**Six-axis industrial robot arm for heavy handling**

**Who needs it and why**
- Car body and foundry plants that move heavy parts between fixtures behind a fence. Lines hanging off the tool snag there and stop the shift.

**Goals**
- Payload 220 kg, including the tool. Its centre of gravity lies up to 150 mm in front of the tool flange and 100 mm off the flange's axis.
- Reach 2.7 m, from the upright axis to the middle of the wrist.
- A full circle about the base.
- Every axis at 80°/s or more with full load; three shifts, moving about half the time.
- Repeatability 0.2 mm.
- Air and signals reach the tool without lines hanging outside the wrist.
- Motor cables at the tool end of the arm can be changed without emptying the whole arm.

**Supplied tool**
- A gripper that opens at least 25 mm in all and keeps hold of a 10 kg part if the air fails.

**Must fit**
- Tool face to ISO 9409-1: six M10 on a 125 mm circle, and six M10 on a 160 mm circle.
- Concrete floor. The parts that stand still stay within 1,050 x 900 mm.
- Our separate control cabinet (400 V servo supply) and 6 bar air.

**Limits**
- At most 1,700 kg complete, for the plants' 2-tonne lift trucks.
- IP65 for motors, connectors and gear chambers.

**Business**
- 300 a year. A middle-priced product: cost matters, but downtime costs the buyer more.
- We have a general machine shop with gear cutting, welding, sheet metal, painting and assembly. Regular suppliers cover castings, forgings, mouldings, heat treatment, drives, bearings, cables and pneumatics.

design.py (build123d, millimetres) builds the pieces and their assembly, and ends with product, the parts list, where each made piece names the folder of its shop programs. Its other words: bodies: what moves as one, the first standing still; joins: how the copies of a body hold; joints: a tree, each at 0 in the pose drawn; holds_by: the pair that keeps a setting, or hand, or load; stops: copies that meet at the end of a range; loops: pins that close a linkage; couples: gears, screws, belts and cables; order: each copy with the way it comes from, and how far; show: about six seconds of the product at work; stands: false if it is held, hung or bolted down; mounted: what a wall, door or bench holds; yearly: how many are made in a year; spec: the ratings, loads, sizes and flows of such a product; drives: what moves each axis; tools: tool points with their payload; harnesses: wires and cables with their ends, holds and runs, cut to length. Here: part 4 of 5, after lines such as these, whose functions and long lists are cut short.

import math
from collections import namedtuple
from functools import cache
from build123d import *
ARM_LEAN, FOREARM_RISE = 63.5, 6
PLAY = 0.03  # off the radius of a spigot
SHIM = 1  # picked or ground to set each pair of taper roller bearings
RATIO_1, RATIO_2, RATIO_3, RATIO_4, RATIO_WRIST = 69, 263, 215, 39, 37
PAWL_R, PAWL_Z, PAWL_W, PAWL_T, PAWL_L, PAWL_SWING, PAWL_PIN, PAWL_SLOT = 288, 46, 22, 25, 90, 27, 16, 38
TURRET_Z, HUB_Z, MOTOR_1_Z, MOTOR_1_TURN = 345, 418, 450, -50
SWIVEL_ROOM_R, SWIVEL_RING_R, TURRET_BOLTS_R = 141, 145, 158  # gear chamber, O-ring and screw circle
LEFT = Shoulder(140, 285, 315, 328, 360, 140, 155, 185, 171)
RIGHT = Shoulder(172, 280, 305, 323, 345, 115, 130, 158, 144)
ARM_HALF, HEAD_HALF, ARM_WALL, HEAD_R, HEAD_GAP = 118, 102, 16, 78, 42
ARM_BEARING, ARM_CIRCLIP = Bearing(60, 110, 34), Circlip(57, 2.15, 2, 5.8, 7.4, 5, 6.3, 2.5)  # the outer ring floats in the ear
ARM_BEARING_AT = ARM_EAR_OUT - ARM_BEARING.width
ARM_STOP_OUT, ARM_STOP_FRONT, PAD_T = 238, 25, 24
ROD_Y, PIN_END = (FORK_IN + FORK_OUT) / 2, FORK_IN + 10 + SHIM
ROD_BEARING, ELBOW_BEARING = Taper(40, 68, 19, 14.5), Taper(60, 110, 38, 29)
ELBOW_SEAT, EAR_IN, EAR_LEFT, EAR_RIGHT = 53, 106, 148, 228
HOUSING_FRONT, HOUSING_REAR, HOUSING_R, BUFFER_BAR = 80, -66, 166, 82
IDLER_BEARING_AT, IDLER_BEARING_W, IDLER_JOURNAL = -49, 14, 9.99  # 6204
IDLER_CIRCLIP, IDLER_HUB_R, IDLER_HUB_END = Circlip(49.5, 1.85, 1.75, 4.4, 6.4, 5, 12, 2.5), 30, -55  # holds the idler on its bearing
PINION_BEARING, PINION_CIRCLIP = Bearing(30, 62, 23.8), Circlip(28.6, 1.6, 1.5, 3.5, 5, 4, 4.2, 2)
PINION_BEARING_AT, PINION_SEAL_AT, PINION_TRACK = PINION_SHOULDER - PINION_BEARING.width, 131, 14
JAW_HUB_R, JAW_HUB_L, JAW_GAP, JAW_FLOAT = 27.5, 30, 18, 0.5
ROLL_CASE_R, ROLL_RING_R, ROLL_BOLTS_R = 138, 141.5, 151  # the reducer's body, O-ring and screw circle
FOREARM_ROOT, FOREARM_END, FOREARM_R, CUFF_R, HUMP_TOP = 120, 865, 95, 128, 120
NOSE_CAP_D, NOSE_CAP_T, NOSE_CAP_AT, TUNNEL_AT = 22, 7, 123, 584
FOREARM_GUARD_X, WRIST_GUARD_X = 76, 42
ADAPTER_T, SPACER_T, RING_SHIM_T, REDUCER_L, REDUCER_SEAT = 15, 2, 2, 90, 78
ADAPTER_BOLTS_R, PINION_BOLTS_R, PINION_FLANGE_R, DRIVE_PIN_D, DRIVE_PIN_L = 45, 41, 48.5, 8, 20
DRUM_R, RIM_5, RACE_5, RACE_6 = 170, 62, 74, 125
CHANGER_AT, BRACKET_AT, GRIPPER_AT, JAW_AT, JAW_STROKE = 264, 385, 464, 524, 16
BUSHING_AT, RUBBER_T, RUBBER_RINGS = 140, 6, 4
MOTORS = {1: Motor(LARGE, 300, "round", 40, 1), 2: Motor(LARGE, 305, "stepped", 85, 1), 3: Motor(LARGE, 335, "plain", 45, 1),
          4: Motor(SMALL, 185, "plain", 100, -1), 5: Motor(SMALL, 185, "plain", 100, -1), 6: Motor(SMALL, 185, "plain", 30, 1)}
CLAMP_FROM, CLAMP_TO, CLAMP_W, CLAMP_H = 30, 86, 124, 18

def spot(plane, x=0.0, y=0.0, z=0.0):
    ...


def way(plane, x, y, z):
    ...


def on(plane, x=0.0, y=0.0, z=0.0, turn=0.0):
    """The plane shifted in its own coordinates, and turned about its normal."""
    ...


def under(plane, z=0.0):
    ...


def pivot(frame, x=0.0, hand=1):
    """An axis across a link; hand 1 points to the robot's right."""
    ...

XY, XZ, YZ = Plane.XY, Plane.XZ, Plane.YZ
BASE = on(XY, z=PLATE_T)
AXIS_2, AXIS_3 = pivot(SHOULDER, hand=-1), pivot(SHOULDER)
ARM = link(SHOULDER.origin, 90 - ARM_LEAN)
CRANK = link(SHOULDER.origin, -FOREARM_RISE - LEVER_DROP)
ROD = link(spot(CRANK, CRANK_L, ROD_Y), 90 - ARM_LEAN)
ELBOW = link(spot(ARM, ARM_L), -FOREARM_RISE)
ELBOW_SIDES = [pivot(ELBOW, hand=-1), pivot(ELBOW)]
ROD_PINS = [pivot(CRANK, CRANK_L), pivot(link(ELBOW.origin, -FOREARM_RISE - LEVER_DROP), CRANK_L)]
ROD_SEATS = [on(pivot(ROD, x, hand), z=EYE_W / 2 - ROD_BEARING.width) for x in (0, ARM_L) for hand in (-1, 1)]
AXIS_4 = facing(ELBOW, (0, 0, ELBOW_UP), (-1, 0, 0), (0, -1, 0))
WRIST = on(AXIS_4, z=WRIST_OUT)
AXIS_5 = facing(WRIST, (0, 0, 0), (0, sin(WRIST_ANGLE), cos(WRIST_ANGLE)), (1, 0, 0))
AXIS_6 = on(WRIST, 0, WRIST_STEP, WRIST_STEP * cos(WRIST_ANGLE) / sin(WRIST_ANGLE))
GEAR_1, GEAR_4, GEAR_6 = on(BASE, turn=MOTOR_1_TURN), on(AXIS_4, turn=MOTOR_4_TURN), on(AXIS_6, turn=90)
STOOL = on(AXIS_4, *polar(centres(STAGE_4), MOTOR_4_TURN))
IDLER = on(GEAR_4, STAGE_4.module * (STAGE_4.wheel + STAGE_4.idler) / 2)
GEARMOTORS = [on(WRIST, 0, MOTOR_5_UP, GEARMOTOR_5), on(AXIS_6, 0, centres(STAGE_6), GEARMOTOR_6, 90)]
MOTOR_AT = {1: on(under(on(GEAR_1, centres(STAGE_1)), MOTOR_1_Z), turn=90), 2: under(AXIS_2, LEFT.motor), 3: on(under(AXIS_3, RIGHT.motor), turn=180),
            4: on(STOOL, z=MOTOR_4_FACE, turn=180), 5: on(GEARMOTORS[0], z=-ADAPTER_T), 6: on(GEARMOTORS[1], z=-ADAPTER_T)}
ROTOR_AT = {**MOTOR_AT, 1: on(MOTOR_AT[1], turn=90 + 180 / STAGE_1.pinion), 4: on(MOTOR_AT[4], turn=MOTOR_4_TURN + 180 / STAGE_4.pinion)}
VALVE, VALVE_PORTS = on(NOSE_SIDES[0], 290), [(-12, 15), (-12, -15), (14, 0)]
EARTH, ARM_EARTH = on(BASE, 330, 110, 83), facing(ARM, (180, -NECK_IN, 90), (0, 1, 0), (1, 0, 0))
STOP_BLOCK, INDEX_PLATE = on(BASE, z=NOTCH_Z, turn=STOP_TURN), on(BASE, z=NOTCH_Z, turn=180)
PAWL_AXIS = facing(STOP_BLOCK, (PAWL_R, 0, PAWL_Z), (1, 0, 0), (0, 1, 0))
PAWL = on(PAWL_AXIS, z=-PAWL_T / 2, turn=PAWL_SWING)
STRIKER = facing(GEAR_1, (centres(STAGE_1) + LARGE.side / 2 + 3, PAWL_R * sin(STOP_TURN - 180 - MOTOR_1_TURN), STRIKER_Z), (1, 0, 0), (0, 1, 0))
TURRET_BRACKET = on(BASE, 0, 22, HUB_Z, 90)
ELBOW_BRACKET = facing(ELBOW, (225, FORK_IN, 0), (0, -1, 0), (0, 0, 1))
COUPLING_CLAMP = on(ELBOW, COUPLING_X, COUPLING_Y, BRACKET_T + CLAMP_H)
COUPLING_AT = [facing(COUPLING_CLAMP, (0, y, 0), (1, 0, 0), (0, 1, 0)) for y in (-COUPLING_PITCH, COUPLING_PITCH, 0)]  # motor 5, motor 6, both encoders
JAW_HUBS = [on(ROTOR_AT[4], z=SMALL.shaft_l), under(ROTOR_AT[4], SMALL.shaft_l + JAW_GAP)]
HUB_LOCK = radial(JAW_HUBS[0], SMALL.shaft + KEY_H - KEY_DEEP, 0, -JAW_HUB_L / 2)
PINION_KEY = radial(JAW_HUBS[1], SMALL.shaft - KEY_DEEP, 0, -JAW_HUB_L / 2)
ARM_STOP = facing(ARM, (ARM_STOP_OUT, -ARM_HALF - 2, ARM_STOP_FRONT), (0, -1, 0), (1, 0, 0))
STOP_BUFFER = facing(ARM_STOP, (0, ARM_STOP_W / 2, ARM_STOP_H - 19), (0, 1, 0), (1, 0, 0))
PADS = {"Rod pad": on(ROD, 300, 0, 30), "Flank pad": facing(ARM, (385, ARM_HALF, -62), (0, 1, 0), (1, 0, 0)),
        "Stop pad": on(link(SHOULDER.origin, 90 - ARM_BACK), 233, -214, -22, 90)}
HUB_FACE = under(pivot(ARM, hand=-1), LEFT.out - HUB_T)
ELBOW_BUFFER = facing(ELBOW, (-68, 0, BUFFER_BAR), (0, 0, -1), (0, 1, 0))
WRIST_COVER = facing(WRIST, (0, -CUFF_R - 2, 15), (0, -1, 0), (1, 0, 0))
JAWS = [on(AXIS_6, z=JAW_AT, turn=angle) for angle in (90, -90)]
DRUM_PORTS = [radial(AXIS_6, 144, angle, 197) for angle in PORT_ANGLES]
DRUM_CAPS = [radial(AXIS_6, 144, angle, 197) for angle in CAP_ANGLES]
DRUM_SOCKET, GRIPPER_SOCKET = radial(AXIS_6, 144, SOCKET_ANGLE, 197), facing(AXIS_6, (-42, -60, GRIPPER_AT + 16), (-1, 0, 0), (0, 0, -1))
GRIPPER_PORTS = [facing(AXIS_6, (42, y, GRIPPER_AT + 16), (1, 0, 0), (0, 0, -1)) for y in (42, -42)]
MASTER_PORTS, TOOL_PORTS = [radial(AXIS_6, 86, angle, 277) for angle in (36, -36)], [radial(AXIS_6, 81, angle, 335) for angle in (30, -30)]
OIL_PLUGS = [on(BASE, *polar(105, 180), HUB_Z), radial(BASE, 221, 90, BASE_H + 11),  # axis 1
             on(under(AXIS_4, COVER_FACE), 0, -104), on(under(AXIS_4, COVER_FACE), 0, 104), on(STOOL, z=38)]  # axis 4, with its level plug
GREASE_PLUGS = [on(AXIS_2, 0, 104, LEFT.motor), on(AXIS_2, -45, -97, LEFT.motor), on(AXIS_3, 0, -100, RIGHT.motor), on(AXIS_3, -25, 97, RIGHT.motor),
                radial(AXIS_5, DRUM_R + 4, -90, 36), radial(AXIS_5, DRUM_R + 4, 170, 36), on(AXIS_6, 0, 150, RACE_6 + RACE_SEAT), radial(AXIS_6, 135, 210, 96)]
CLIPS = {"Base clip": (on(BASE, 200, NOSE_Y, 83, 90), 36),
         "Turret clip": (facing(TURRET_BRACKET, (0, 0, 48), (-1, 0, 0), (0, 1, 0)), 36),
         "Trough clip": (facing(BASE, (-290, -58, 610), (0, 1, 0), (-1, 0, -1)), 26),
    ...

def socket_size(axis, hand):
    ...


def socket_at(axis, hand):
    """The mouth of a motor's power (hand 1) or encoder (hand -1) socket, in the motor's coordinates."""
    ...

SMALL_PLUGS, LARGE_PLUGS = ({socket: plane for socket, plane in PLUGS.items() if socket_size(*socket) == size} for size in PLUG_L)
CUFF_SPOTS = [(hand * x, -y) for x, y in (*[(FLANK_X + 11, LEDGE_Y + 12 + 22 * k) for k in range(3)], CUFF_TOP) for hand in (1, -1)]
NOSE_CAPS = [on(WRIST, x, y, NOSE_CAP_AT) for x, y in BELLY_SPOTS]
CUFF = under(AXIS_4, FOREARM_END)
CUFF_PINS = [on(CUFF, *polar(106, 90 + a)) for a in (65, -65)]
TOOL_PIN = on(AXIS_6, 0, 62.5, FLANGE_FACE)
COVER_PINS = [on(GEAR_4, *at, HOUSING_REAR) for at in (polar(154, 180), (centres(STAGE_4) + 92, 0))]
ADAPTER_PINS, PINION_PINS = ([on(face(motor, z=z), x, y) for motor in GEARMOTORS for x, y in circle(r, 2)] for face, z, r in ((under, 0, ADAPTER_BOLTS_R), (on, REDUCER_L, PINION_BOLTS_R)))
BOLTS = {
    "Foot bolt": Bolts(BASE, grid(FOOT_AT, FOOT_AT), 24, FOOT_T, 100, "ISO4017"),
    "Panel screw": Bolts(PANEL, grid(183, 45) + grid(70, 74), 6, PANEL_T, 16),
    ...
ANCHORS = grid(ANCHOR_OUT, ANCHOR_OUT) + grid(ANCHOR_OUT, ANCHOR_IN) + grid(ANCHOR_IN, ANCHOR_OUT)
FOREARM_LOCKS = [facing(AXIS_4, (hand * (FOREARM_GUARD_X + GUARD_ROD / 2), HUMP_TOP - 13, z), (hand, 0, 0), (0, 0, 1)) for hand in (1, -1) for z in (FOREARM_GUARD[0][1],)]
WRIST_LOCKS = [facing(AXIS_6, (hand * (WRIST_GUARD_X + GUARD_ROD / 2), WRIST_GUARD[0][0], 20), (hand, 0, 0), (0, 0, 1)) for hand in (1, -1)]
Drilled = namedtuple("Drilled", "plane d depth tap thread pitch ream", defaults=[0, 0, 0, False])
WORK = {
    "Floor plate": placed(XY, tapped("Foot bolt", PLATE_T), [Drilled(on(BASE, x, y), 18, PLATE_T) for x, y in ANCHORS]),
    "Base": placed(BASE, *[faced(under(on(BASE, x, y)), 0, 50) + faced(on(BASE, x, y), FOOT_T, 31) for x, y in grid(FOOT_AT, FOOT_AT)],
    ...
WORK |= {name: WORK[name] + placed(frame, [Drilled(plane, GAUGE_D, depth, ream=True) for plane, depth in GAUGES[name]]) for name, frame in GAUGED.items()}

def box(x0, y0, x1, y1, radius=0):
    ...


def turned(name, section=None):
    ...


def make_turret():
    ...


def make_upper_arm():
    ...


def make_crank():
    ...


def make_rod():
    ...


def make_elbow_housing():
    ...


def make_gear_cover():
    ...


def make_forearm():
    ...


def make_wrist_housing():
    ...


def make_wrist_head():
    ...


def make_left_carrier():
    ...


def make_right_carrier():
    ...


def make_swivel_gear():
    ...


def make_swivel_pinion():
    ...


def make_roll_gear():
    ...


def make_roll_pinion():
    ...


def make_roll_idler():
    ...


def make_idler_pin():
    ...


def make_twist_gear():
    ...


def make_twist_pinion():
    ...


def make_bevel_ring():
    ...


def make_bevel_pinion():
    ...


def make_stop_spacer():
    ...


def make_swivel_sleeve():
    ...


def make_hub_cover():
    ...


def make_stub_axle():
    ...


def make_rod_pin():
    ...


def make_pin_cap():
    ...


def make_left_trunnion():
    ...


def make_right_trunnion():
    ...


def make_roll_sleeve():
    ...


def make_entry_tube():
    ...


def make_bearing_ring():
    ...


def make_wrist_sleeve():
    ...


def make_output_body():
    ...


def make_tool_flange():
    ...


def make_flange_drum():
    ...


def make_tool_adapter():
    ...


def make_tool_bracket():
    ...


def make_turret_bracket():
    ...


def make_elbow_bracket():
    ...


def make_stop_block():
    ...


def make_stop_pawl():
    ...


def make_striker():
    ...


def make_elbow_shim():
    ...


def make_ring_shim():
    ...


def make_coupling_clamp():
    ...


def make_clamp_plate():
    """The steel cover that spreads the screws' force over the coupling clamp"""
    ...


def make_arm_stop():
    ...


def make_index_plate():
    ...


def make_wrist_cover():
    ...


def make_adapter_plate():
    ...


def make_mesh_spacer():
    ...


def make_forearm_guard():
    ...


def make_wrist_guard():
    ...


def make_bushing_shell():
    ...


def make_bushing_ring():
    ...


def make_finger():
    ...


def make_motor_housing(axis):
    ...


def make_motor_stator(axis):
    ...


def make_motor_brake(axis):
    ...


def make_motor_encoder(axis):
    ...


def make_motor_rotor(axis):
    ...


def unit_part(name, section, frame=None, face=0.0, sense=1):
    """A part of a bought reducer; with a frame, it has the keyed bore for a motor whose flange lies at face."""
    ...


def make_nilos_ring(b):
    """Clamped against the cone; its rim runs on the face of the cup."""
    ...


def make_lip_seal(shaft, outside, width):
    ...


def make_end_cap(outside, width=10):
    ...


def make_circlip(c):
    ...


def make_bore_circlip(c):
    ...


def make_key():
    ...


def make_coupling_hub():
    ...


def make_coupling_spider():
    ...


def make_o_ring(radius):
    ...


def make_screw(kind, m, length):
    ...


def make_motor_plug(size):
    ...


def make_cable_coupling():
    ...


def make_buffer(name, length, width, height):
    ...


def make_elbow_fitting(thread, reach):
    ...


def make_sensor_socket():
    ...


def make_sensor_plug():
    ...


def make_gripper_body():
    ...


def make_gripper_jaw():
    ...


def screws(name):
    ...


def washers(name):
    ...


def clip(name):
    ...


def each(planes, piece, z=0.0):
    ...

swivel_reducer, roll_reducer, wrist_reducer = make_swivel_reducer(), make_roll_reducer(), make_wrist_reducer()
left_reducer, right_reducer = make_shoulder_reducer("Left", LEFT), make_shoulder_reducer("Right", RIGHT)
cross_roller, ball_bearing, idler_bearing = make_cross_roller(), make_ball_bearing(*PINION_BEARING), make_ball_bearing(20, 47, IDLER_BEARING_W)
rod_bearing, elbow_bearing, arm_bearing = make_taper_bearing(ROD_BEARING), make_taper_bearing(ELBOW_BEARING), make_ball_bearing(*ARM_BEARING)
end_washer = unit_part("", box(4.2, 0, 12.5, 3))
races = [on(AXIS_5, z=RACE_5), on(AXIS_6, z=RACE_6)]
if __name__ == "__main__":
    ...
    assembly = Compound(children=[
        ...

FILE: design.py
        *each([on(b.plane, x, y) for b in (BOLTS["Stop block screw"], BOLTS["Index screw"]) for x, y in b.spots], make_stop_spacer()),  # Stop spacer
        STOP_BLOCK.location * make_stop_block(),  # Stop block-1
        PAWL.location * make_stop_pawl(),  # Stop pawl-1
        PAWL_AXIS.location * Pos(0, 0, -21) * turned("", box(0, 0, PAWL_PIN / 2, 45)),  # Pawl pin-1
        STRIKER.location * make_striker(),  # Striker-1
        INDEX_PLATE.location * make_index_plate(),  # Index plate-1
        BASE.location * swivel_reducer[0],  # Swivel reducer case-1
        BASE.location * swivel_reducer[1],  # Swivel reducer carrier-1
        BASE.location * swivel_reducer[2],  # Swivel reducer input-1
        *each([BASE], make_o_ring(SWIVEL_RING_R), TURRET_Z - 1.2),  # Swivel O ring
        GEAR_1.location * make_swivel_gear(),  # Swivel gear-1
        on(BASE, z=361).location * make_lip_seal(110, 130, 12),  # Swivel seal-1
        BASE.location * make_turret(),  # Turret-1
        BASE.location * make_swivel_sleeve(),  # Swivel sleeve-1
        TURRET_BRACKET.location * make_turret_bracket(),  # Turret bracket-1
        ROTOR_AT[1].location * make_swivel_pinion(),  # Swivel pinion-1
        ROTOR_AT[1].location * unit_part("", box(6.5, 60, 20, 68)),  # Swivel pinion washer-1
        AXIS_2.location * left_reducer[0],  # Left reducer case-1
        AXIS_2.location * left_reducer[1],  # Left reducer carrier-1
        AXIS_2.location * left_reducer[2],  # Left reducer input-1
        *each([AXIS_2], make_o_ring(LEFT.r_case - 4), LEFT.case - 1.2),  # Left O ring
        AXIS_2.location * make_left_carrier(),  # Left carrier-1
        AXIS_3.location * right_reducer[0],  # Right reducer case-1
        AXIS_3.location * right_reducer[1],  # Right reducer carrier-1
        on(AXIS_3, turn=180).location * right_reducer[2],  # Right reducer input-1
        *each([AXIS_3], make_o_ring(RIGHT.r_case - 4), RIGHT.case - 1.2),  # Right O ring
        AXIS_3.location * make_right_carrier(),  # Right carrier-1
        *each([MOTOR_AT[2], MOTOR_AT[3]], make_lip_seal(50, 72, 8), 12),  # Shoulder seal
        ARM.location * make_upper_arm(),  # Upper arm-1
        ARM_STOP.location * make_arm_stop(),  # Arm stop-1
        STOP_BUFFER.location * make_buffer("Stop buffer", 60, 36, PAD_T),  # Stop buffer-1
        CRANK.location * make_crank(),  # Crank-1
        pivot(CRANK).location * make_stub_axle(),  # Stub axle-1
        *each([AXIS_3], arm_bearing[0], ARM_BEARING_AT),  # Arm bearing outer ring
        *each([AXIS_3], arm_bearing[1], ARM_BEARING_AT),  # Arm bearing inner ring
        under(AXIS_3, ARM_BEARING_AT).location * make_circlip(ARM_CIRCLIP),  # Arm circlip-1

        ROD.location * make_rod(),  # Rod-1
        *each(PADS.values(), make_buffer("Buffer pad", 100, 46, PAD_T)),  # Buffer pad
        ELBOW_BUFFER.location * make_buffer("Elbow buffer", 200, 22, 14),  # Elbow buffer-1
        HUB_FACE.location * make_hub_cover(),  # Hub cover-1
        on(ELBOW_SIDES[0], z=EAR_LEFT + 11).location * make_end_cap(130),  # Elbow cap-1
        *each(ROD_SEATS, rod_bearing[0]),  # Rod bearing outer ring
        *each(ROD_SEATS, rod_bearing[1]),  # Rod bearing inner ring
        *each(ROD_SEATS, make_nilos_ring(ROD_BEARING)),  # Rod seal
        *each(ROD_PINS, make_rod_pin()),  # Rod pin
        *each(ROD_PINS, unit_part("", box(12.5, 0, 17.5, SHIM)), PIN_END - SHIM),  # Rod shim
        *each(ROD_PINS, make_pin_cap()),  # Pin cap
        *each([under(side, HEAD_GAP + 10.5) for side in ELBOW_SIDES], make_end_cap(100)),  # Bearing cap
        *each(ELBOW_SIDES, elbow_bearing[0], ELBOW_SEAT),  # Elbow bearing outer ring
        *each(ELBOW_SIDES, elbow_bearing[1], ELBOW_SEAT),  # Elbow bearing inner ring
        *each([under(side, HEAD_HALF - 0.5) for side in ELBOW_SIDES], make_lip_seal(80, 110, 10)),  # Elbow seal
        on(ELBOW_SIDES[1], z=EAR_RIGHT).location * make_elbow_shim(),  # Elbow shim-1
        ELBOW_SIDES[0].location * make_left_trunnion(),  # Left trunnion-1
        ELBOW_SIDES[1].location * make_right_trunnion(),  # Right trunnion-1
        ELBOW.location * make_elbow_housing(),  # Elbow housing-1
        ELBOW_BRACKET.location * make_elbow_bracket(),  # Elbow bracket-1
        *each([COUPLING_CLAMP, under(COUPLING_CLAMP)], make_coupling_clamp()),  # Coupling clamp
        on(COUPLING_CLAMP, z=CLAMP_H).location * make_clamp_plate(),  # Clamp plate-1
        *each(COUPLING_AT[:2], make_cable_coupling()),  # Power coupling
        *each(COUPLING_AT[:2], make_motor_plug(23)),  # Power plug
        *each(COUPLING_AT[2:], make_cable_coupling()),  # Signal coupling
        *each(COUPLING_AT[2:], make_motor_plug(23)),  # Signal plug
        AXIS_4.location * roll_reducer[0],  # Roll reducer case-1
        AXIS_4.location * roll_reducer[1],  # Roll reducer carrier-1
        AXIS_4.location * roll_reducer[2],  # Roll reducer input-1
        *each([AXIS_4], make_o_ring(ROLL_RING_R), HOUSING_FRONT + 1.2),  # Roll O ring
        under(AXIS_4, FOREARM_ROOT).location * make_lip_seal(80, 100, 10),  # Roll seal-1
        GEAR_4.location * make_roll_gear(),  # Roll gear-1
        AXIS_4.location * make_gear_cover(),  # Gear cover-1
        *each([MOTOR_AT[4]], ball_bearing[0], PINION_BEARING_AT),  # Pinion bearing outer ring
        *each([MOTOR_AT[4]], ball_bearing[1], PINION_BEARING_AT),  # Pinion bearing inner ring
        *each([MOTOR_AT[4]], make_lip_seal(2 * PINION_TRACK, 47, 7), PINION_SEAL_AT),  # Pinion seal
        ROTOR_AT[4].location * make_roll_pinion(),  # Roll pinion-1
        under(ROTOR_AT[4], PINION_BEARING_AT).location * make_circlip(PINION_CIRCLIP),  # Pinion circlip-1
        *each([on(b.plane, x, y) for b in [BOLTS["Pinion bearing screw"]] for x, y in b.spots], end_washer),  # Pinion bearing washer
        PINION_KEY.location * make_key(),  # Pinion key-1
        *each(JAW_HUBS, make_coupling_hub()),  # Coupling hub
        on(JAW_HUBS[0], z=JAW_FLOAT).location * make_coupling_spider(),  # Coupling spider-1
        on(HUB_LOCK, z=10).location * make_screw("ISO4026", 6, 10),  # Hub screw-1
        JAW_HUBS[1].location * end_washer,  # Roll pinion washer-1
        IDLER.location * make_idler_pin(),  # Idler pin-1
        IDLER.location * make_roll_idler(),  # Roll idler-1
        *each([IDLER], idler_bearing[0], IDLER_BEARING_AT),  # Idler bearing outer ring
        *each([IDLER], idler_bearing[1], IDLER_BEARING_AT),  # Idler bearing inner ring
        under(IDLER, IDLER_BEARING_AT).location * make_bore_circlip(IDLER_CIRCLIP),  # Idler circlip-1
        *each([IDLER], end_washer, IDLER_BEARING_AT + IDLER_BEARING_W),  # Idler washer
        AXIS_4.location * make_roll_sleeve(),  # Roll sleeve-1
        AXIS_4.location * make_entry_tube(),  # Entry tube-1
        AXIS_4.location * make_forearm(),  # Forearm-1
        *each([on(AXIS_4, hand * FOREARM_GUARD_X) for hand in (1, -1)], make_forearm_guard()),  # Forearm guard
        *each([on(AXIS_6, hand * WRIST_GUARD_X) for hand in (1, -1)], make_wrist_guard()),  # Wrist guard
        *each(FOREARM_LOCKS + WRIST_LOCKS, make_screw("ISO4026", 6, 10), 10),  # Guard screw
        *each(CUFF_PINS + COVER_PINS, turned("", box(0, 0, 5, 20)), -10),  # Dowel
        *each([TOOL_PIN], turned("", box(0, 0, 5, 40)), -10),  # Tool dowel
        WRIST.location * make_wrist_housing(),  # Wrist housing-1
        WRIST_COVER.location * make_wrist_cover(),  # Wrist cover-1
        *each(NOSE_CAPS, make_end_cap(NOSE_CAP_D, NOSE_CAP_T), -NOSE_CAP_T),  # Nose cap
        GEARMOTORS[0].location * make_mesh_spacer(),  # Mesh spacer-1
        *each(GEARMOTORS, make_adapter_plate()),  # Adapter plate
        *each(GEARMOTORS, wrist_reducer[0]),  # Wrist reducer case
        *each(GEARMOTORS, wrist_reducer[1]),  # Wrist reducer carrier
        *each(GEARMOTORS, wrist_reducer[2]),  # Wrist reducer input
        GEARMOTORS[0].location * make_bevel_pinion(),  # Bevel pinion-1
        GEARMOTORS[1].location * make_twist_pinion(),  # Twist pinion-1
        *each(ADAPTER_PINS + PINION_PINS, turned("", box(0, 0, DRIVE_PIN_D / 2, DRIVE_PIN_L)), -11),  # Drive pin
        AXIS_5.location * make_bearing_ring(),  # Bearing ring-1
        *each(races, cross_roller[0]),  # Cross roller outer ring
        *each(races, cross_roller[1]),  # Cross roller inner ring
        AXIS_5.location * make_bevel_ring(),  # Bevel ring-1
        on(AXIS_5, z=RACE_5 - RING_SHIM_T).location * make_ring_shim(),  # Ring shim-1
        AXIS_5.location * make_wrist_sleeve(),  # Wrist sleeve-1
        *each([on(AXIS_5, z=-10), on(AXIS_6, z=54)], make_lip_seal(100, 120, 12)),  # Wrist seal
        AXIS_6.location * make_wrist_head(),  # Wrist head-1
        GEAR_6.location * make_twist_gear(),  # Twist gear-1
        AXIS_6.location * make_output_body(),  # Output body-1
        *each([AXIS_6, on(AXIS_6, turn=180)], make_bushing_shell()),  # Bushing shell
        *each([on(AXIS_6, z=BUSHING_AT + k * RUBBER_T) for k in range(RUBBER_RINGS)], make_bushing_ring()),  # Bushing ring
        AXIS_6.location * make_tool_flange(),  # Tool flange-1
        AXIS_6.location * make_flange_drum(),  # Flange drum-1
        *each(DRUM_CAPS, turned("", [(0, -7), (10, -7), (10, 0), (15, 0), (15, 4), (0, 4)])),  # Blanking plug
        *each(DRUM_PORTS, make_elbow_fitting(14, 18)),  # Drum fitting
        *each([DRUM_SOCKET, GRIPPER_SOCKET], make_sensor_socket()),  # Sensor socket
        *each([DRUM_SOCKET, GRIPPER_SOCKET], make_sensor_plug()),  # Sensor plug
        AXIS_6.location * make_tool_adapter(),  # Tool adapter-1
        AXIS_6.location * turned("Changer master", [(25, CHANGER_AT - 5), (40 - PLAY, CHANGER_AT - 5), (40 - PLAY, CHANGER_AT), (86, CHANGER_AT), (86, 290), (25, 290)]),  # Changer master-1
        AXIS_6.location * turned("", box(76, 290, 90, 299)),  # Changer ring-1
        AXIS_6.location * turned("Changer tool side", [(40, 290), (76, 290), (76, 299), (81, 299), (81, BRACKET_AT), (40, BRACKET_AT)]),  # Changer tool side-1
        AXIS_6.location * make_tool_bracket(),  # Tool bracket-1
        AXIS_6.location * make_gripper_body(),  # Gripper body-1
        *each(JAWS, make_gripper_jaw()),  # Gripper jaw
        *each(JAWS, make_finger()),  # Finger
        *each(GRIPPER_PORTS + TOOL_PORTS + MASTER_PORTS, make_elbow_fitting(10, 7)),  # Tool fitting
        *each(GREASE_PLUGS, make_screw("ISO4026", 12, 10)),  # Grease plug
        *each(OIL_PLUGS, make_screw("ISO4026", 12, 10)),  # Oil plug
        *each(SMALL_PLUGS.values(), make_motor_plug(23)),  # Motor plug
        *each(LARGE_PLUGS.values(), make_motor_plug(40)),  # Shoulder plug
        MOTOR_AT[1].location * make_motor_housing(1),  # Swivel motor-1
        MOTOR_AT[1].location * make_motor_stator(1),  # Swivel motor stator-1
        ROTOR_AT[1].location * make_motor_rotor(1),  # Swivel motor rotor-1
        MOTOR_AT[1].location * make_motor_brake(1),  # Swivel motor brake-1
        MOTOR_AT[1].location * make_motor_encoder(1),  # Swivel motor encoder-1
        MOTOR_AT[2].location * make_motor_housing(2),  # Left motor-1
        MOTOR_AT[2].location * make_motor_stator(2),  # Left motor stator-1
        ROTOR_AT[2].location * make_motor_rotor(2),  # Left motor rotor-1
        MOTOR_AT[2].location * make_motor_brake(2),  # Left motor brake-1
        MOTOR_AT[2].location * make_motor_encoder(2),  # Left motor encoder-1
        MOTOR_AT[3].location * make_motor_housing(3),  # Right motor-1
        MOTOR_AT[3].location * make_motor_stator(3),  # Right motor stator-1
        ROTOR_AT[3].location * make_motor_rotor(3),  # Right motor rotor-1
        MOTOR_AT[3].location * make_motor_brake(3),  # Right motor brake-1
        MOTOR_AT[3].location * make_motor_encoder(3),  # Right motor encoder-1
        MOTOR_AT[4].location * make_motor_housing(4),  # Roll motor-1
        MOTOR_AT[4].location * make_motor_stator(4),  # Roll motor stator-1
        ROTOR_AT[4].location * make_motor_rotor(4),  # Roll motor rotor-1
        MOTOR_AT[4].location * make_motor_brake(4),  # Roll motor brake-1
        MOTOR_AT[4].location * make_motor_encoder(4),  # Roll motor encoder-1
        MOTOR_AT[5].location * make_motor_housing(5),  # Bend motor-1
        MOTOR_AT[5].location * make_motor_stator(5),  # Bend motor stator-1
        ROTOR_AT[5].location * make_motor_rotor(5),  # Bend motor rotor-1
        MOTOR_AT[5].location * make_motor_brake(5),  # Bend motor brake-1
        MOTOR_AT[5].location * make_motor_encoder(5),  # Bend motor encoder-1
        MOTOR_AT[6].location * make_motor_housing(6),  # Twist motor-1
        MOTOR_AT[6].location * make_motor_stator(6),  # Twist motor stator-1
        ROTOR_AT[6].location * make_motor_rotor(6),  # Twist motor rotor-1
        MOTOR_AT[6].location * make_motor_brake(6),  # Twist motor brake-1
        MOTOR_AT[6].location * make_motor_encoder(6),  # Twist motor encoder-1
        clip("Base clip"),  # Base clip-1
        clip("Turret clip"),  # Turret clip-1
        clip("Trough clip"),  # Trough clip-1
        clip("Floor clip"),  # Floor clip-1
        clip("Foot clip"),  # Foot clip-1
        clip("Head clip"),  # Head clip-1
        clip("Elbow clip"),  # Elbow clip-1
        clip("Forearm clip"),  # Forearm clip-1
        clip("Wrist clip"),  # Wrist clip-1
        *washers("Forearm screw"),  # Forearm washer
        *washers("Cuff screw"),  # Cuff washer
        *washers("Belly screw"),  # Belly washer
        *screws("Foot bolt"),  # Foot bolt
        *screws("Panel screw"),  # Panel screw
        *screws("Inlet screw"),  # Inlet screw
        *screws("Earth screw"),  # Earth screw
        *screws("Arm earth screw"),  # Arm earth screw
        *screws("Left hood screw"),  # Left hood screw
        *screws("Right hood screw"),  # Right hood screw
        *screws("Valve screw"),  # Valve screw
        *screws("Stop block screw"),  # Stop block screw
        *screws("Index screw"),  # Index screw
        *screws("Striker screw"),  # Striker screw
        *screws("Base ring screw"),  # Base ring screw
        *screws("Swivel gear screw"),  # Swivel gear screw
        *screws("Turret screw"),  # Turret screw
        *screws("Sleeve screw"),  # Sleeve screw
        *screws("Turret bracket screw"),  # Turret bracket screw
        *screws("Swivel motor screw"),  # Swivel motor screw
        *screws("Swivel pinion screw"),  # Swivel pinion screw
        *screws("Left carrier screw"),  # Left carrier screw
        *screws("Right carrier screw"),  # Right carrier screw
        *screws("Left motor screw"),  # Left motor screw
        *screws("Right motor screw"),  # Right motor screw
        *screws("Arm screw"),  # Arm screw
        *screws("Crank screw"),  # Crank screw
        *screws("Arm stop screw"),  # Arm stop screw
        *screws("Stop buffer screw"),  # Stop buffer screw
        *screws("Rod pad screw"),  # Rod pad screw
        *screws("Flank pad screw"),  # Flank pad screw
        *screws("Stop pad screw"),  # Stop pad screw
        *screws("Elbow buffer screw"),  # Elbow buffer screw
        *screws("Hub cover screw"),  # Hub cover screw
        *screws("Left trunnion screw"),  # Left trunnion screw
        *screws("Right trunnion screw"),  # Right trunnion screw
        *screws("Crank pin screw"),  # Crank pin screw
        *screws("Lever pin screw"),  # Lever pin screw
        *screws("Crank cap screw"),  # Crank cap screw
        *screws("Lever cap screw"),  # Lever cap screw
        *screws("Elbow bracket screw"),  # Elbow bracket screw
        *screws("Coupling clamp screw"),  # Coupling clamp screw
        *screws("Roll case screw"),  # Roll case screw
        *screws("Roll gear screw"),  # Roll gear screw
        *screws("Idler screw"),  # Idler screw
        *screws("Gear cover screw"),  # Gear cover screw
        *screws("Entry tube screw"),  # Entry tube screw
        *screws("Roll motor screw"),  # Roll motor screw
        *screws("Roll pinion screw"),  # Roll pinion screw
        *screws("Pinion bearing screw"),  # Pinion bearing screw
        *screws("Forearm screw"),  # Forearm screw
        *screws("Cuff screw"),  # Cuff screw
        *screws("Belly screw"),  # Belly screw
        *screws("Wrist cover screw"),  # Wrist cover screw
        *screws("Bend adapter screw"),  # Bend adapter screw
        *screws("Twist adapter screw"),  # Twist adapter screw
        *screws("Bevel pinion screw"),  # Bevel pinion screw
        *screws("Twist pinion screw"),  # Twist pinion screw
        *screws("Bend motor screw"),  # Bend motor screw
        *screws("Twist motor screw"),  # Twist motor screw
        *screws("Rim screw"),  # Rim screw
        *screws("Bend outer screw"),  # Bend outer screw
        *screws("Bend inner screw"),  # Bend inner screw
        *screws("Twist outer screw"),  # Twist outer screw
        *screws("Twist short screw"),  # Twist short screw
        *screws("Twist inner screw"),  # Twist inner screw
        *screws("Bushing screw"),  # Bushing screw
        *screws("Flange screw"),  # Flange screw
        *screws("Drum screw"),  # Drum screw
        *screws("Changer screw"),  # Changer screw
        *screws("Tool bracket screw"),  # Tool bracket screw
        *screws("Gripper screw"),  # Gripper screw
        *screws("Upper finger screw"),  # Upper finger screw
        *screws("Lower finger screw"),  # Lower finger screw
        *screws("Base clip screw"),  # Base clip screw
        *screws("Turret clip screw"),  # Turret clip screw
        *screws("Trough clip screw"),  # Trough clip screw
        *screws("Floor clip screw"),  # Floor clip screw
        *screws("Foot clip screw"),  # Foot clip screw
        *screws("Head clip screw"),  # Head clip screw
        *screws("Elbow clip screw"),  # Elbow clip screw
        *screws("Forearm clip screw"),  # Forearm clip screw
        *screws("Wrist clip screw"),  # Wrist clip screw
    ])


# ================================================================ product
GREEN, BLACK = "#2e8540 paint", "black paint"
IRON, CAST_ALU, ALU, SHEET, PLATE, STEEL, TOUGH, GEAR = "ductile iron", "aluminium A356", "aluminium 6061-T6", "steel DC01", "mild steel S235", "steel C45", "alloy steel 42CrMo4", "case-hardening steel 16MnCr5"
MADE = {
    "Floor plate": (PLATE, "#9a9da1 paint"), "Base": (IRON, GREEN), "Connector panel": (PLATE, BLACK), "Connector hood": (SHEET, "#2b2b2b paint"),
    "Stop spacer": (STEEL, "blackened steel"), "Stop block": (STEEL, BLACK), "Stop pawl": (TOUGH, "blackened steel"), "Striker": (TOUGH, GREEN), "Index plate": (PLATE, "zinc steel"),
    "Swivel gear": (TOUGH, "steel"), "Swivel pinion": (GEAR, "steel"), "Swivel sleeve": (STEEL, "steel"), "Turret": (IRON, GREEN), "Turret bracket": (PLATE, BLACK),
    "Left carrier": (IRON, GREEN), "Right carrier": (IRON, GREEN), "Upper arm": (IRON, GREEN), "Crank": (IRON, GREEN), "Stub axle": (TOUGH, GREEN), "Rod": (IRON, GREEN),
    "Arm stop": (STEEL, GREEN), "Hub cover": (ALU, BLACK), "Rod pin": (TOUGH, GREEN), "Pin cap": (TOUGH, "blackened steel"), "Left trunnion": (TOUGH, GREEN), "Right trunnion": (TOUGH, GREEN),
    "Elbow shim": (SHEET, "ground steel"), "Elbow housing": (IRON, GREEN), "Elbow bracket": (PLATE, BLACK), "Roll gear": (TOUGH, "steel"), "Roll pinion": (GEAR, "steel"), "Gear cover": (CAST_ALU, GREEN),
    "Roll idler": (GEAR, "steel"), "Idler pin": (TOUGH, "steel"), "Roll sleeve": (STEEL, "steel"), "Entry tube": (ALU, BLACK), "Forearm": (CAST_ALU, GREEN),
    "Coupling clamp": ("PA12", "black plastic"), "Clamp plate": (PLATE, BLACK), "Forearm guard": (PLATE, BLACK), "Wrist guard": ("structural steel S355", BLACK),
    "Wrist housing": (CAST_ALU, GREEN), "Wrist cover": (SHEET, GREEN), "Mesh spacer": (SHEET, "ground steel"), "Adapter plate": (STEEL, GREEN),
    "Bevel pinion": (GEAR, "steel"), "Twist pinion": (GEAR, "steel"), "Bearing ring": (ALU, GREEN), "Bevel ring": (GEAR, "steel"), "Ring shim": (SHEET, "ground steel"), "Wrist sleeve": (STEEL, "steel"),
    "Wrist head": (CAST_ALU, GREEN), "Twist gear": (TOUGH, "steel"), "Output body": (STEEL, "blackened steel"),
    "Bushing shell": ("PA12", "black plastic"), "Bushing ring": ("rubber NBR", "black rubber"), "Tool flange": (STEEL, "zinc steel"), "Flange drum": (ALU, "#2b2b2d paint"),
    "Tool adapter": (ALU, "aluminium"), "Tool bracket": (ALU, "#4a4946 paint"), "Finger": ("aluminium 7075-T6", "aluminium"),
}
MOTOR_NAMES = {1: "Swivel motor", 2: "Left motor", 3: "Right motor", 4: "Roll motor", 5: "Bend motor", 6: "Twist motor"}
# kW without end, N m at stall, A without end, rpm at most, kg; at 1.5 N m an ampere the back EMF stays under 360 V
MOTOR_RATINGS = {1: (5.5, 21, 14, 4000, 27), 2: (9, 42, 28, 4000, 33), 3: (8, 35, 23, 4000, 34), **dict.fromkeys((4, 5, 6), (2.3, 8, 7, 5000, 8))}
OVERLOAD = 2.5  # times the stall torque, for the two seconds of a move
MOTOR_PARTS = {"": (0.25, "aluminium", BLACK), " stator": (0.42, "copper", "copper"), " rotor": (0.21, "steel", "steel"), " brake": (0.11, "steel", "zinc steel"), " encoder": (0.01, "PA6", "blue plastic")}


def threads(name):
    return [{"male": False, "d": h.tap, "pitch": h.pitch, "from": h.plane.origin, "to": spot(h.plane, z=-h.thread)} for h in WORK.get(name, []) if isinstance(h, Drilled) and h.tap]


def male(d, pitch, plane, length):
    return {"male": True, "d": d, "pitch": pitch, "from": plane.origin, "to": spot(plane, z=length)}


def socket_thread(size, plane=XY):
    return male(size, 1.5 if size > 23 else 1, plane, 10)


def bought(title, material, finish, grams, **more):
    """The parts of one bought unit, from their names and masses."""
    return {name: {"bought": title, "material": material, "finish": finish, "grams": mass, "threads": threads(name), **more} for name, mass in grams.items()}


def reducer(name, title, case, carrier, shaft):
    return bought(title, "steel", GREEN, {name + " case": case, name + " carrier": carrier}) | bought(title, "steel", "ground steel", {name + " input": shaft})


def motor_pieces(axis):
    kw, torque, amps, rpm, kg = MOTOR_RATINGS[axis]
    title = f"AC servo motor 400 V {kw} kW, {torque} N m at stall, {OVERLOAD * torque:g} N m peak, {amps} A, {rpm} rpm, with 24 V spring brake, absolute encoder and thermistor"
    own = {"": [socket_thread(socket_size(axis, hand), socket_at(axis, hand)) for hand in (1, -1)], " rotor": threads(f"Motor {axis} rotor")}
    return {MOTOR_NAMES[axis] + part: {"bought": title, "material": material, "finish": finish, "grams": round(share * kg * 1000), "threads": own.get(part, [])} for part, (share, material, finish) in MOTOR_PARTS.items()}


PAINTED_SCREWS = ("Base ring screw", "Turret screw", "Left carrier screw", "Right carrier screw", "Crank screw", "Left trunnion screw", "Right trunnion screw", "Crank pin screw", "Lever pin screw",
                  "Roll case screw", "Gear cover screw", "Forearm screw", "Cuff screw", "Rim screw", "Wrist cover screw", "Striker screw", "Arm stop screw")
SEALS = {"Swivel seal": "110 x 130 x 12", "Shoulder seal": "50 x 72 x 8", "Elbow seal": "80 x 110 x 10", "Roll seal": "80 x 100 x 10", "Pinion seal": "28 x 47 x 7", "Wrist seal": "100 x 120 x 12"}
O_RINGS = {"Swivel O ring": 2 * SWIVEL_RING_R - 3, "Left O ring": 299, "Right O ring": 249, "Roll O ring": round(2 * ROLL_RING_R - 3)}
GRIPPER = "pneumatic parallel gripper, double-acting cylinder, 16 mm a jaw, 4000 N at 6 bar, with a 1200 N grip-holding spring and two 24 V jaw sensors"
CHANGER = "manual robot tool changer with two air passages, 300 kg, ISO 9409-1-125"
PIECES = {
    **{name: {"folder": name.lower().replace(" ", "_"), "material": material, "finish": finish, "threads": threads(name)} for name, (material, finish) in MADE.items()},
    **{name: {"bought": f"{b.kind} M{b.m}x{b.length}", "finish": GREEN if name in PAINTED_SCREWS else "zinc steel"} for name, b in BOLTS.items()},
    **{name: piece for axis in MOTORS for name, piece in motor_pieces(axis).items()},
    # Tilt on the main bearings, standing with 220 kg and at the drives' peaks: axis 1, 17 and 34 kN m; axis 2, 5 and 12; axis 3, 3 and 9; axis 4, 5.3 and 11
    **reducer("Swivel reducer", f"hollow cycloidal reducer {RATIO_1}:1, 3140 N m at 15 rpm, 7840 N m to start and stop, taper roller main bearings for 35 kN m of tilt and 70 in an emergency stop", 44000, 68000, 4000),
    **reducer("Left reducer", f"cycloidal reducer {RATIO_2}:1, 7000 N m at 15 rpm and 7900 at 10 rpm, 17500 N m to start and stop, main bearings for 15 kN m of tilt and 30 in an emergency stop", 30000, 58000, 2000),
    **reducer("Right reducer", f"cycloidal reducer {RATIO_3}:1, 4900 N m at 15 rpm and 5500 at 10 rpm, 12250 N m to start and stop, main bearings for 11 kN m of tilt and 22 in an emergency stop", 18000, 33000, 1600),
    **reducer("Roll reducer", f"hollow cycloidal reducer {RATIO_4}:1, 1960 N m at 15 rpm, 4900 N m to start and stop, roller main bearings for 12 kN m of tilt and 24 in an emergency stop", 16000, 36000, 2000),
    **reducer("Wrist reducer", f"planetary reducer {RATIO_WRIST}:1 for a flanged pinion, 260 N m, 520 N m peak, 1 arcmin, taper roller bearings for 1800 N m of tilt", 2400, 1900, 250),
    **bought("sealed crossed roller bearing 115 x 240 x 28 with through holes, static 135 kN", "bearing steel", "blackened steel", {"Cross roller outer ring": 4100, "Cross roller inner ring": 2700}),
    **bought("single-row tapered bearing 32008 X, ISO 355 3CD, bore 40", "bearing steel", "ground steel", {"Rod bearing outer ring": 95, "Rod bearing inner ring": 180}),
    **bought("Nilos sealing ring 32008 AV", "steel", "zinc steel", {"Rod seal": 7}),
    **bought("taper roller bearing 33212, 60 x 110 x 38", "bearing steel", "ground steel", {"Elbow bearing outer ring": 520, "Elbow bearing inner ring": 1030}),
    **bought("double-row angular contact ball bearing 3206 C3, 30 x 62 x 23.8", "bearing steel", "ground steel", {"Pinion bearing outer ring": 170, "Pinion bearing inner ring": 120}),
    **bought("sealed spherical roller bearing 22212 2RS, 60 x 110 x 34, static 166 kN", "bearing steel", "ground steel", {"Arm bearing outer ring": 750, "Arm bearing inner ring": 550}),
    **bought("shaft circlip DIN 471 60 x 2, groove 57 x 2.15", "spring steel", "blackened spring steel", {"Arm circlip": 13.3}, flexible=True),
    **bought("shaft circlip DIN 471 30 x 1.5, groove 28.6 x 1.6", "spring steel", "blackened spring steel", {"Pinion circlip": 3.3}, flexible=True),
    **bought("bore circlip DIN 472 47 x 1.75, groove 49.5 x 1.85", "spring steel", "blackened spring steel", {"Idler circlip": 7}, flexible=True),
    **bought("parallel key DIN6885 A 8 x 7 x 25, steel C45", "steel C45", "bright steel", {"Pinion key": 10.2}),
    **bought("hub of a backlash-free jaw coupling, size 24, 55 x 30, bore 24 H7 with keyway", "aluminium", "aluminium", {"Coupling hub": 170}),
    **bought("polyurethane spider for a backlash-free jaw coupling, size 24, 92 Shore A, 35 N m, for 0.14 mm of offset", "rubber", "yellow rubber", {"Coupling spider": 20}),
    **bought("ball bearing 6204 C3, 20 x 47 x 14", "bearing steel", "ground steel", {"Idler bearing outer ring": 65, "Idler bearing inner ring": 45}),
    **{name: {"bought": f"rotary shaft seal {size}, type A, fkm", "material": "rubber", "finish": "black rubber"} for name, size in SEALS.items()},
    **{name: {"bought": f"ORING {bore}x3"} for name, bore in O_RINGS.items()},
    **{name: {"bought": f"rubber-lined cable clip {d} mm, M6", "material": "zinc steel", "finish": "black rubber", "grams": 22} for name, (_, d) in CLIPS.items()},
    **bought("floor anchor M16 with nut and washer", "steel", "zinc steel", {"Anchor": 205}),
    **bought("heavy-duty connector inlet, size 24 B, 500 V, six modules: three 4-pole 40 A, two 6-pole 16 A, one 12-pole 10 A; two earth contacts on the frame", "aluminium", "grey paint", {"Power inlet": 320}),
    **bought("heavy-duty connector inlet, size 24 B, 64-pole 250 V 10 A", "aluminium", "grey paint", {"Signal inlet": 320}),
    **bought("panel socket M12, 4-pole 4 A, M20x1.5", "brass", "chrome", {"Sensor socket": 25}, threads=[male(20, 1.5, XY, -10), male(12, 1, on(XY, z=4), 10)]),
    **bought("angled circular plug M12, 4-pole 4 A", "PA6", "black plastic", {"Sensor plug": 15}, threads=[male(12, 1, on(XY, z=5), 9) | {"male": False}]),
    **bought("solenoid valve 5/2, 24 V 2 W, 10 bar, with filter regulator and a non-return valve in its inlet", "aluminium", "#26221c paint", {"Valve": 1100}),
    **bought("polyurethane buffer pad 100 x 46 x 24 with steel bushes", "PA6", "black rubber", {"Buffer pad": 130}),
    **bought("polyurethane buffer strip 200 x 22 x 14 with steel bushes", "PA6", "black rubber", {"Elbow buffer": 75}),
    **bought("polyurethane buffer pad 60 x 36 x 24 with steel bushes", "PA6", "black rubber", {"Stop buffer": 65}),
    **bought("rubber-covered sealing end cap 130 x 10, nbr", "rubber", GREEN, {"Elbow cap": 140}),
    **bought("rubber-covered sealing end cap 100 x 10, nbr", "rubber", "black rubber", {"Bearing cap": 90}),
    **bought("rubber-covered sealing end cap 22 x 7, nbr", "rubber", GREEN, {"Nose cap": 3}),
    **bought("shim ring 25 x 35 x 1, steel, DIN 988", "steel", "steel", {"Rod shim": 2.4}),
    **bought("serrated lock washer DIN 6798 A 6.4", "steel", "zinc steel", {"Earth lock washer": 0.4}),
    **bought("hardened shaft end washer 13 x 40 x 8", "steel", "blackened steel", {"Swivel pinion washer": 70}),
    **bought("hardened shaft end washer 8.4 x 25 x 3", "steel", "blackened steel", {"Idler washer": 10, "Roll pinion washer": 10, "Pinion bearing washer": 10}),
    **bought("hardened dowel pin 8 m6 x 20, steel, ISO 8734", "hardened steel, 60 HRC", "ground steel", {"Drive pin": 7.9}),
    **bought("blanking plug M20x1.5", "PA6", "black plastic", {"Blanking plug": 4}, threads=[male(20, 1.5, XY, -7)]),
    **bought("push-in bulkhead elbow M14x1, 8 mm tube, 10 bar", "brass", "chrome", {"Drum fitting": 30}, threads=[male(14, 1, XY, -18)]),
    **bought("push-in elbow M10x1, 8 mm tube, 10 bar", "brass", "chrome", {"Tool fitting": 20}, threads=[male(10, 1, XY, -7)]),
    **bought("taper screw plug DIN 906 M12x1.5", "steel", "zinc steel", {"Grease plug": 6, "Oil plug": 6}, threads=[male(12, 1.5, XY, -10)]),
    **bought("M23 circular plug", "brass", "chrome", {"Motor plug": 110}, threads=[socket_thread(23) | {"male": False}]),
    **bought("M23 power cable coupling, 5 poles and a leading earth, 630 V 28 A", "brass", "chrome", {"Power coupling": 110}, threads=[socket_thread(23)]),
    **bought("M23 power plug, 5 poles and a leading earth, 630 V 28 A", "brass", "chrome", {"Power plug": 110}, threads=[socket_thread(23) | {"male": False}]),
    **bought("M23 signal cable coupling, 17 poles, 125 V 3.6 A", "brass", "chrome", {"Signal coupling": 110}, threads=[socket_thread(23)]),
    **bought("M23 signal plug, 17 poles, 125 V 3.6 A", "brass", "chrome", {"Signal plug": 110}, threads=[socket_thread(23) | {"male": False}]),
    **bought("M40 circular plug, 630 V 70 A", "brass", "chrome", {"Shoulder plug": 380}, threads=[socket_thread(40) | {"male": False}]),
    **bought(CHANGER, "aluminium", BLACK, {"Changer master": 2200, "Changer tool side": 3600}),
    **bought(CHANGER, "steel", "ground steel", {"Changer ring": 500}),
    **bought(GRIPPER, "aluminium", "#77756f paint", {"Gripper body": 5200}),
    **bought(GRIPPER, "steel", "ground steel", {"Gripper jaw": 600}),
    "Guard screw": {"bought": "ISO4026 M6x10"},
    "Hub screw": {"bought": "ISO4026 M6x10"},
    "Dowel": {"bought": "ISO2338 10x20"},
    "Tool dowel": {"bought": "ISO2338 10x40"},
    "Pawl pin": {"bought": "ISO2338 16x45"},
    "Forearm washer": {"bought": "ISO7089 M12", "finish": GREEN},
    "Cuff washer": {"bought": "ISO7089 M10", "finish": GREEN},
    "Belly washer": {"bought": "ISO7089 M10"},
}


def copies(*names):
    """Copies from their names: a bolted joint gives all its screws, a motor all its parts but the rotor."""
    result = []
    for name in names:
        if name in BOLTS:
            result += some(name, 1, len(BOLTS[name].spots))
        elif name in MOTOR_NAMES.values():
            result += [f"{name}{part}-1" for part in MOTOR_PARTS if part != " rotor"]
        else:
            result.append(name if name[-1].isdigit() or name[0] == "@" else name + "-1")
    return result


def some(name, first, last):
    return [f"{name}-{k}" for k in range(first, last + 1)]


def put(plane, travel, *names):
    """A step of the order: the copies come along the plane's normal, from below it if travel is negative."""
    return {"put": copies(*names), "from": plane.z_dir * math.copysign(1, travel), "travel": abs(travel)}


def drive_in(*names):
    return [put(BOLTS[name].plane, BOLTS[name].length + 2, name) for name in names]


def feed_in(name, back=0, aside=0, washer=None):
    """Screws, each after its washer, that come one by one from outside their circle."""
    b = BOLTS[name]
    lift = b.plane.z_dir * (back or b.length + 2)
    return [{"put": [f"{piece}-{k}"], "path": [lift, way(b.plane, x + math.copysign(aside, x), y, 0) * 2]}
            for k, (x, y) in enumerate(b.spots, 1) for piece in (washer, name) if piece]


def fit(plane, travel, name, bolts):
    return [put(plane, travel, name), *drive_in(bolts)]


def motor(axis):
    return MOTOR_NAMES[axis], MOTOR_NAMES[axis] + " rotor"


def parts(name, copy=1):
    return [f"{name} {part}-{copy}" for part in (("outer ring", "inner ring") if "reducer" not in name else ("case", "carrier", "input"))]


def group(name, first, *steps):
    return {"group": name, "steps": [{"put": copies(*first)}, *steps]}


def shoulder_steps(side, axis, number):
    return [put(axis, 80, side + " O ring"), *fit(axis, 100, side + " carrier", side + " carrier screw"), put(axis, 40, f"Shoulder seal-{number - 1}"), put(axis, 100, *motor(number)), *drive_in(side + " motor screw")]


def gearmotor_group(name, k, pinion):
    plane = GEARMOTORS[k - 1]
    return group(name + " gearing", parts("Wrist reducer", k), put(plane, -20, *some("Drive pin", 2 * k - 1, 2 * k)), *fit(plane, -40, f"Adapter plate-{k}", name + " adapter screw"),
                 put(plane, 20, *some("Drive pin", 2 * k + 3, 2 * k + 4)), *fit(plane, 30, pinion, pinion + " screw"))


def pin_steps(name, k):
    return [*fit(ROD_PINS[k - 1], 90, f"Rod pin-{k}", name + " pin screw"), put(ROD_PINS[k - 1], -20, f"Rod shim-{k}"), *fit(ROD_PINS[k - 1], -35, f"Pin cap-{k}", name + " cap screw")]


def clip_steps(name, *out, straight=False):
    """A clip is closed round the harness and screwed down; straight, if the screw follows the driver's way."""
    up = CLIPS[name][0].z_dir
    return [{"put": copies(name), "path": [up * 25, *out]}, {"put": copies(name + " screw"), "path": [up * 200] if straight else [up * 48, *out]}]


def plugs(name, planes, travel=20):
    return [put(plane, travel, f"{name}-{k}") for k, plane in enumerate(planes, 1)]


COUPLINGS = {"bend coupling": ("Power", 1, 6, COUPLING_AT[0]), "twist coupling": ("Power", 2, 6, COUPLING_AT[1]), "signal coupling": ("Signal", 1, 17, COUPLING_AT[2])}  # kind, copy, poles
ORDER = [
    {"put": ["Floor plate-1"]}, put(XY, 60, *some("Anchor", 1, len(ANCHORS))), *fit(XY, 150, "Base", "Foot bolt"), put(EARTH, 10, "Earth lock washer"), *fit(VALVE, 60, "Valve", "Valve screw"),
    put(XY, 40, *some("Stop spacer", 1, 4)), *fit(XY, 60, "Stop block", "Stop block screw"), put(XY, 110, "Stop pawl"), put(PAWL_AXIS, 50, "Pawl pin"), *fit(XY, 60, "Index plate", "Index screw"),

    # axis 1
    put(XY, 150, *parts("Swivel reducer")), *drive_in("Base ring screw"), *fit(XY, 40, "Swivel gear", "Swivel gear screw"), put(XY, 40, "Swivel seal"), put(XY, 60, "Swivel O ring"),
    *fit(XY, 100, "Turret", "Turret screw"), *fit(STRIKER, 30, "Striker", "Striker screw"), *fit(XY, 240, "Swivel sleeve", "Sleeve screw"), *fit(XY, 30, "Turret bracket", "Turret bracket screw"), *plugs("Oil plug", OIL_PLUGS)[:2],
    group("swivel drive", motor(1), put(MOTOR_AT[1], 70, "Swivel pinion"), *fit(MOTOR_AT[1], 50, "Swivel pinion washer", "Swivel pinion screw")), *fit(XY, 130, "@swivel drive", "Swivel motor screw"),
    # axes 2 and 3
    *fit(PADS["Stop pad"], 30, "Buffer pad-3", "Stop pad screw"),
    put(AXIS_3, 260, *parts("Right reducer")), *shoulder_steps("Right", AXIS_3, 3), {"put": ["Crank-1"], "path": [[0, -30, 0], [0, 0, 450]]},
    group("stub", ["Stub axle"], put(AXIS_3, -50, *parts("Arm bearing")), put(AXIS_3, -15, "Arm circlip")), {"put": ["@stub"], "path": [[0, -45, 0], [0, 0, 450]]}, *drive_in("Crank screw"),
    group("arm", ["Upper arm"], put(ARM_EARTH, 200, "Earth lock washer-2"), {"put": ["Hub cover-1"], "path": [[0, 40, 0], way(ARM, -260, 0, 330)]}, *drive_in("Hub cover screw"),
          *fit(ARM_STOP, 30, "Arm stop", "Arm stop screw"), *fit(STOP_BUFFER, 60, "Stop buffer", "Stop buffer screw"), *fit(PADS["Flank pad"], 30, "Buffer pad-2", "Flank pad screw"),
          *[step for k, side in enumerate(ELBOW_SIDES, 1) for step in (put(side, 70, f"Bearing cap-{k}"), put(side, 60, *parts("Elbow bearing", k)), put(side, 30, f"Elbow seal-{k}"))]),
    {"put": ["@arm"], "turn": {"at": AXIS_2.origin, "axis": AXIS_2.z_dir, "angle": ARM_LEAN}, "path": [[0, -44, 0], [0, 0, 600]]}, put(AXIS_2, 260, *parts("Left reducer")), *drive_in("Arm screw"), *shoulder_steps("Left", AXIS_2, 2),
    # elbow, rod and axis 4
    group("housing", ["Elbow housing"], *fit(ELBOW_BUFFER, 30, "Elbow buffer", "Elbow buffer screw")), put(ELBOW, 250, "@housing"), *fit(ELBOW_SIDES[0], 120, "Left trunnion", "Left trunnion screw"),
    put(ELBOW_SIDES[1], 20, "Elbow shim"), *fit(ELBOW_SIDES[1], 200, "Right trunnion", "Right trunnion screw"),
    group("rod", ["Rod"], *fit(PADS["Rod pad"], 30, "Buffer pad-1", "Rod pad screw"), *[put(seat, 30, *parts("Rod bearing", k)) for k, seat in enumerate(ROD_SEATS, 1)], *plugs("Rod seal", ROD_SEATS)),
    put(ROD, -110, "@rod"), *pin_steps("Crank", 1), *pin_steps("Lever", 2), put(ELBOW_SIDES[0], 20, "Elbow cap"), *fit(ELBOW_BRACKET, 30, "Elbow bracket", "Elbow bracket screw"),
    group("roll gearing", parts("Roll reducer"), put(AXIS_4, -120, "Roll O ring"), put(AXIS_4, 30, "Roll seal")), *fit(AXIS_4, 120, "@roll gearing", "Roll case screw"), *fit(AXIS_4, -60, "Roll gear", "Roll gear screw"),
    group("idler", ["Roll idler"], put(IDLER, -30, *parts("Idler bearing")), put(IDLER, -15, "Idler circlip")),
    group("pinion", ["Roll pinion"], put(STOOL, -110, *parts("Pinion bearing")), put(STOOL, -85, "Pinion circlip")),
    group("roll motor", motor(4), put(STOOL, 40, "Coupling hub-1"), put(HUB_LOCK, 20, "Hub screw"), put(STOOL, 25, "Coupling spider")),
    group("roll drive", ["Gear cover"], put(AXIS_4, 30, "Dowel-3", "Dowel-4"), put(STOOL, 50, "Pinion seal"), put(STOOL, 110, "@pinion"), put(STOOL, 20, *some("Pinion bearing washer", 1, 2)), *drive_in("Pinion bearing screw"),
          {"put": ["Pinion key-1"], "path": [PINION_KEY.z_dir * 8, STOOL.z_dir * -110]}, put(STOOL, -110, "Coupling hub-2"), *fit(STOOL, -80, "Roll pinion washer", "Roll pinion screw"),
          *fit(STOOL, -80, "@roll motor", "Roll motor screw"), put(IDLER, 50, "Idler pin"), put(IDLER, 40, "@idler"), *fit(IDLER, 20, "Idler washer", "Idler screw")),
    put(AXIS_4, -60, "@roll drive"), put(AXIS_4, -70, "Gear cover screw"), put(AXIS_4, -240, "Roll sleeve"), *fit(AXIS_4, -30, "Entry tube", "Entry tube screw"), *plugs("Oil plug", OIL_PLUGS)[2:],
    put(AXIS_4, 40, "Forearm"), *feed_in("Forearm screw", back=62, aside=250, washer="Forearm washer"),
    # wrist: it is built on the bench, where the bevel's mesh is set, and comes on and off with the motor of axis 5 in place
    gearmotor_group("Bend", 1, "Bevel pinion"),
    group("head", ["Bearing ring"], put(AXIS_5, 50, *parts("Cross roller")), *drive_in("Bend outer screw"), put(AXIS_5, -40, "Ring shim"), put(AXIS_5, -80, "Bevel ring"), put(AXIS_5, -40, "Wrist sleeve"), put(AXIS_5, 30, "Wrist head"), *drive_in("Bend inner screw")),
    group("wrist", ["Wrist housing"], put(AXIS_4, -30, "Dowel-1", "Dowel-2"), put(AXIS_5, 100, "Wrist seal-1"), put(AXIS_4, -90, "Mesh spacer"), put(AXIS_4, -240, "@Bend gearing"),
          put(AXIS_4, -110, *motor(5)), *drive_in("Bend motor screw"), put(AXIS_5, 120, "@head"), *feed_in("Rim screw")),
    put(AXIS_4, 200, "@wrist"), *feed_in("Cuff screw", aside=50, washer="Cuff washer")[:-4],
    *[{"put": [f"Cuff {piece}-{k}"], "path": [way(CUFF, 0, 0, 184), way(CUFF, -CUFF_SPOTS[k - 1][0], 0, 0), way(AXIS_4, 0, 200, 0)]} for k in (7, 8) for piece in ("washer", "screw")],
    put(AXIS_4, 420, *some("Belly washer", 1, 3)), put(AXIS_4, 460, "Belly screw"), *plugs("Nose cap", NOSE_CAPS, 30),
    put(AXIS_6, 100, "Wrist seal-2"), put(AXIS_6, 100, "Twist gear"), put(AXIS_6, 40, *parts("Cross roller", 2)), *drive_in("Twist outer screw", "Twist short screw"),
    *fit(AXIS_6, 40, "Output body", "Twist inner screw"), gearmotor_group("Twist", 2, "Twist pinion"), put(AXIS_6, -180, "@Twist gearing"), put(AXIS_6, -70, *motor(6)), *drive_in("Twist motor screw"),
    # the harness is drawn in from the base, plugs first, and then clipped
    *clip_steps("Base clip", [260, 0, 0]), *drive_in("Earth screw"), *clip_steps("Turret clip", [0, 0, 200]), *clip_steps("Trough clip", [-150, 0, 70], [-300, 0, 0]), *clip_steps("Floor clip"),
    *clip_steps("Foot clip", way(ARM, -310, 0, 0), way(ARM, -260, 0, 330), straight=True), put(ARM_EARTH, 200, "Arm earth screw"), *clip_steps("Head clip", way(ARM, 130, 0, 0), way(ARM, 0, 0, -250), straight=True),
    *clip_steps("Elbow clip"), put(ELBOW, 30, "Coupling clamp-1"), *[step for name, (kind, k, _, plane) in COUPLINGS.items() for step in (group(name, [f"{kind} plug-{k}"], put(plane, -14, f"{kind} coupling-{k}")), put(ELBOW, 30, "@" + name))],
    put(ELBOW, 30, "Coupling clamp-2"), *fit(ELBOW, 30, "Clamp plate", "Coupling clamp screw"), *clip_steps("Forearm clip", way(AXIS_4, 0, 0, 160), way(AXIS_4, 0, 250, 0), straight=True), *clip_steps("Wrist clip"),
    group("bushing", ["Bushing shell-1"], *[{"put": [copy], "from": -AXIS_6.y_dir, "travel": 80} for copy in (*some("Bushing ring", 1, RUBBER_RINGS), "Bushing shell-2")]),
    *fit(AXIS_6, 110, "@bushing", "Bushing screw"),
    group("flange", ["Flange drum"], *fit(AXIS_6, 30, "Tool flange", "Drum screw"), put(AXIS_6, 30, "Tool dowel"), *plugs("Blanking plug", DRUM_CAPS), *plugs("Drum fitting", DRUM_PORTS, 30), put(DRUM_SOCKET, 20, "Sensor socket-1")),
    *fit(AXIS_6, 100, "@flange", "Flange screw"),
    # tool, plugs, guards and covers
    put(AXIS_6, 45, "Tool adapter"), put(AXIS_6, 30, "Changer master", "Changer ring", "Changer tool side"), put(AXIS_6, 170, "Changer screw"), *fit(AXIS_6, 30, "Tool bracket", "Tool bracket screw"),
    put(AXIS_6, 30, "Gripper body", "Gripper jaw-1", "Gripper jaw-2"), *drive_in("Gripper screw"), *fit(AXIS_6, 120, "Finger-1", "Upper finger screw"), *fit(AXIS_6, 120, "Finger-2", "Lower finger screw"),
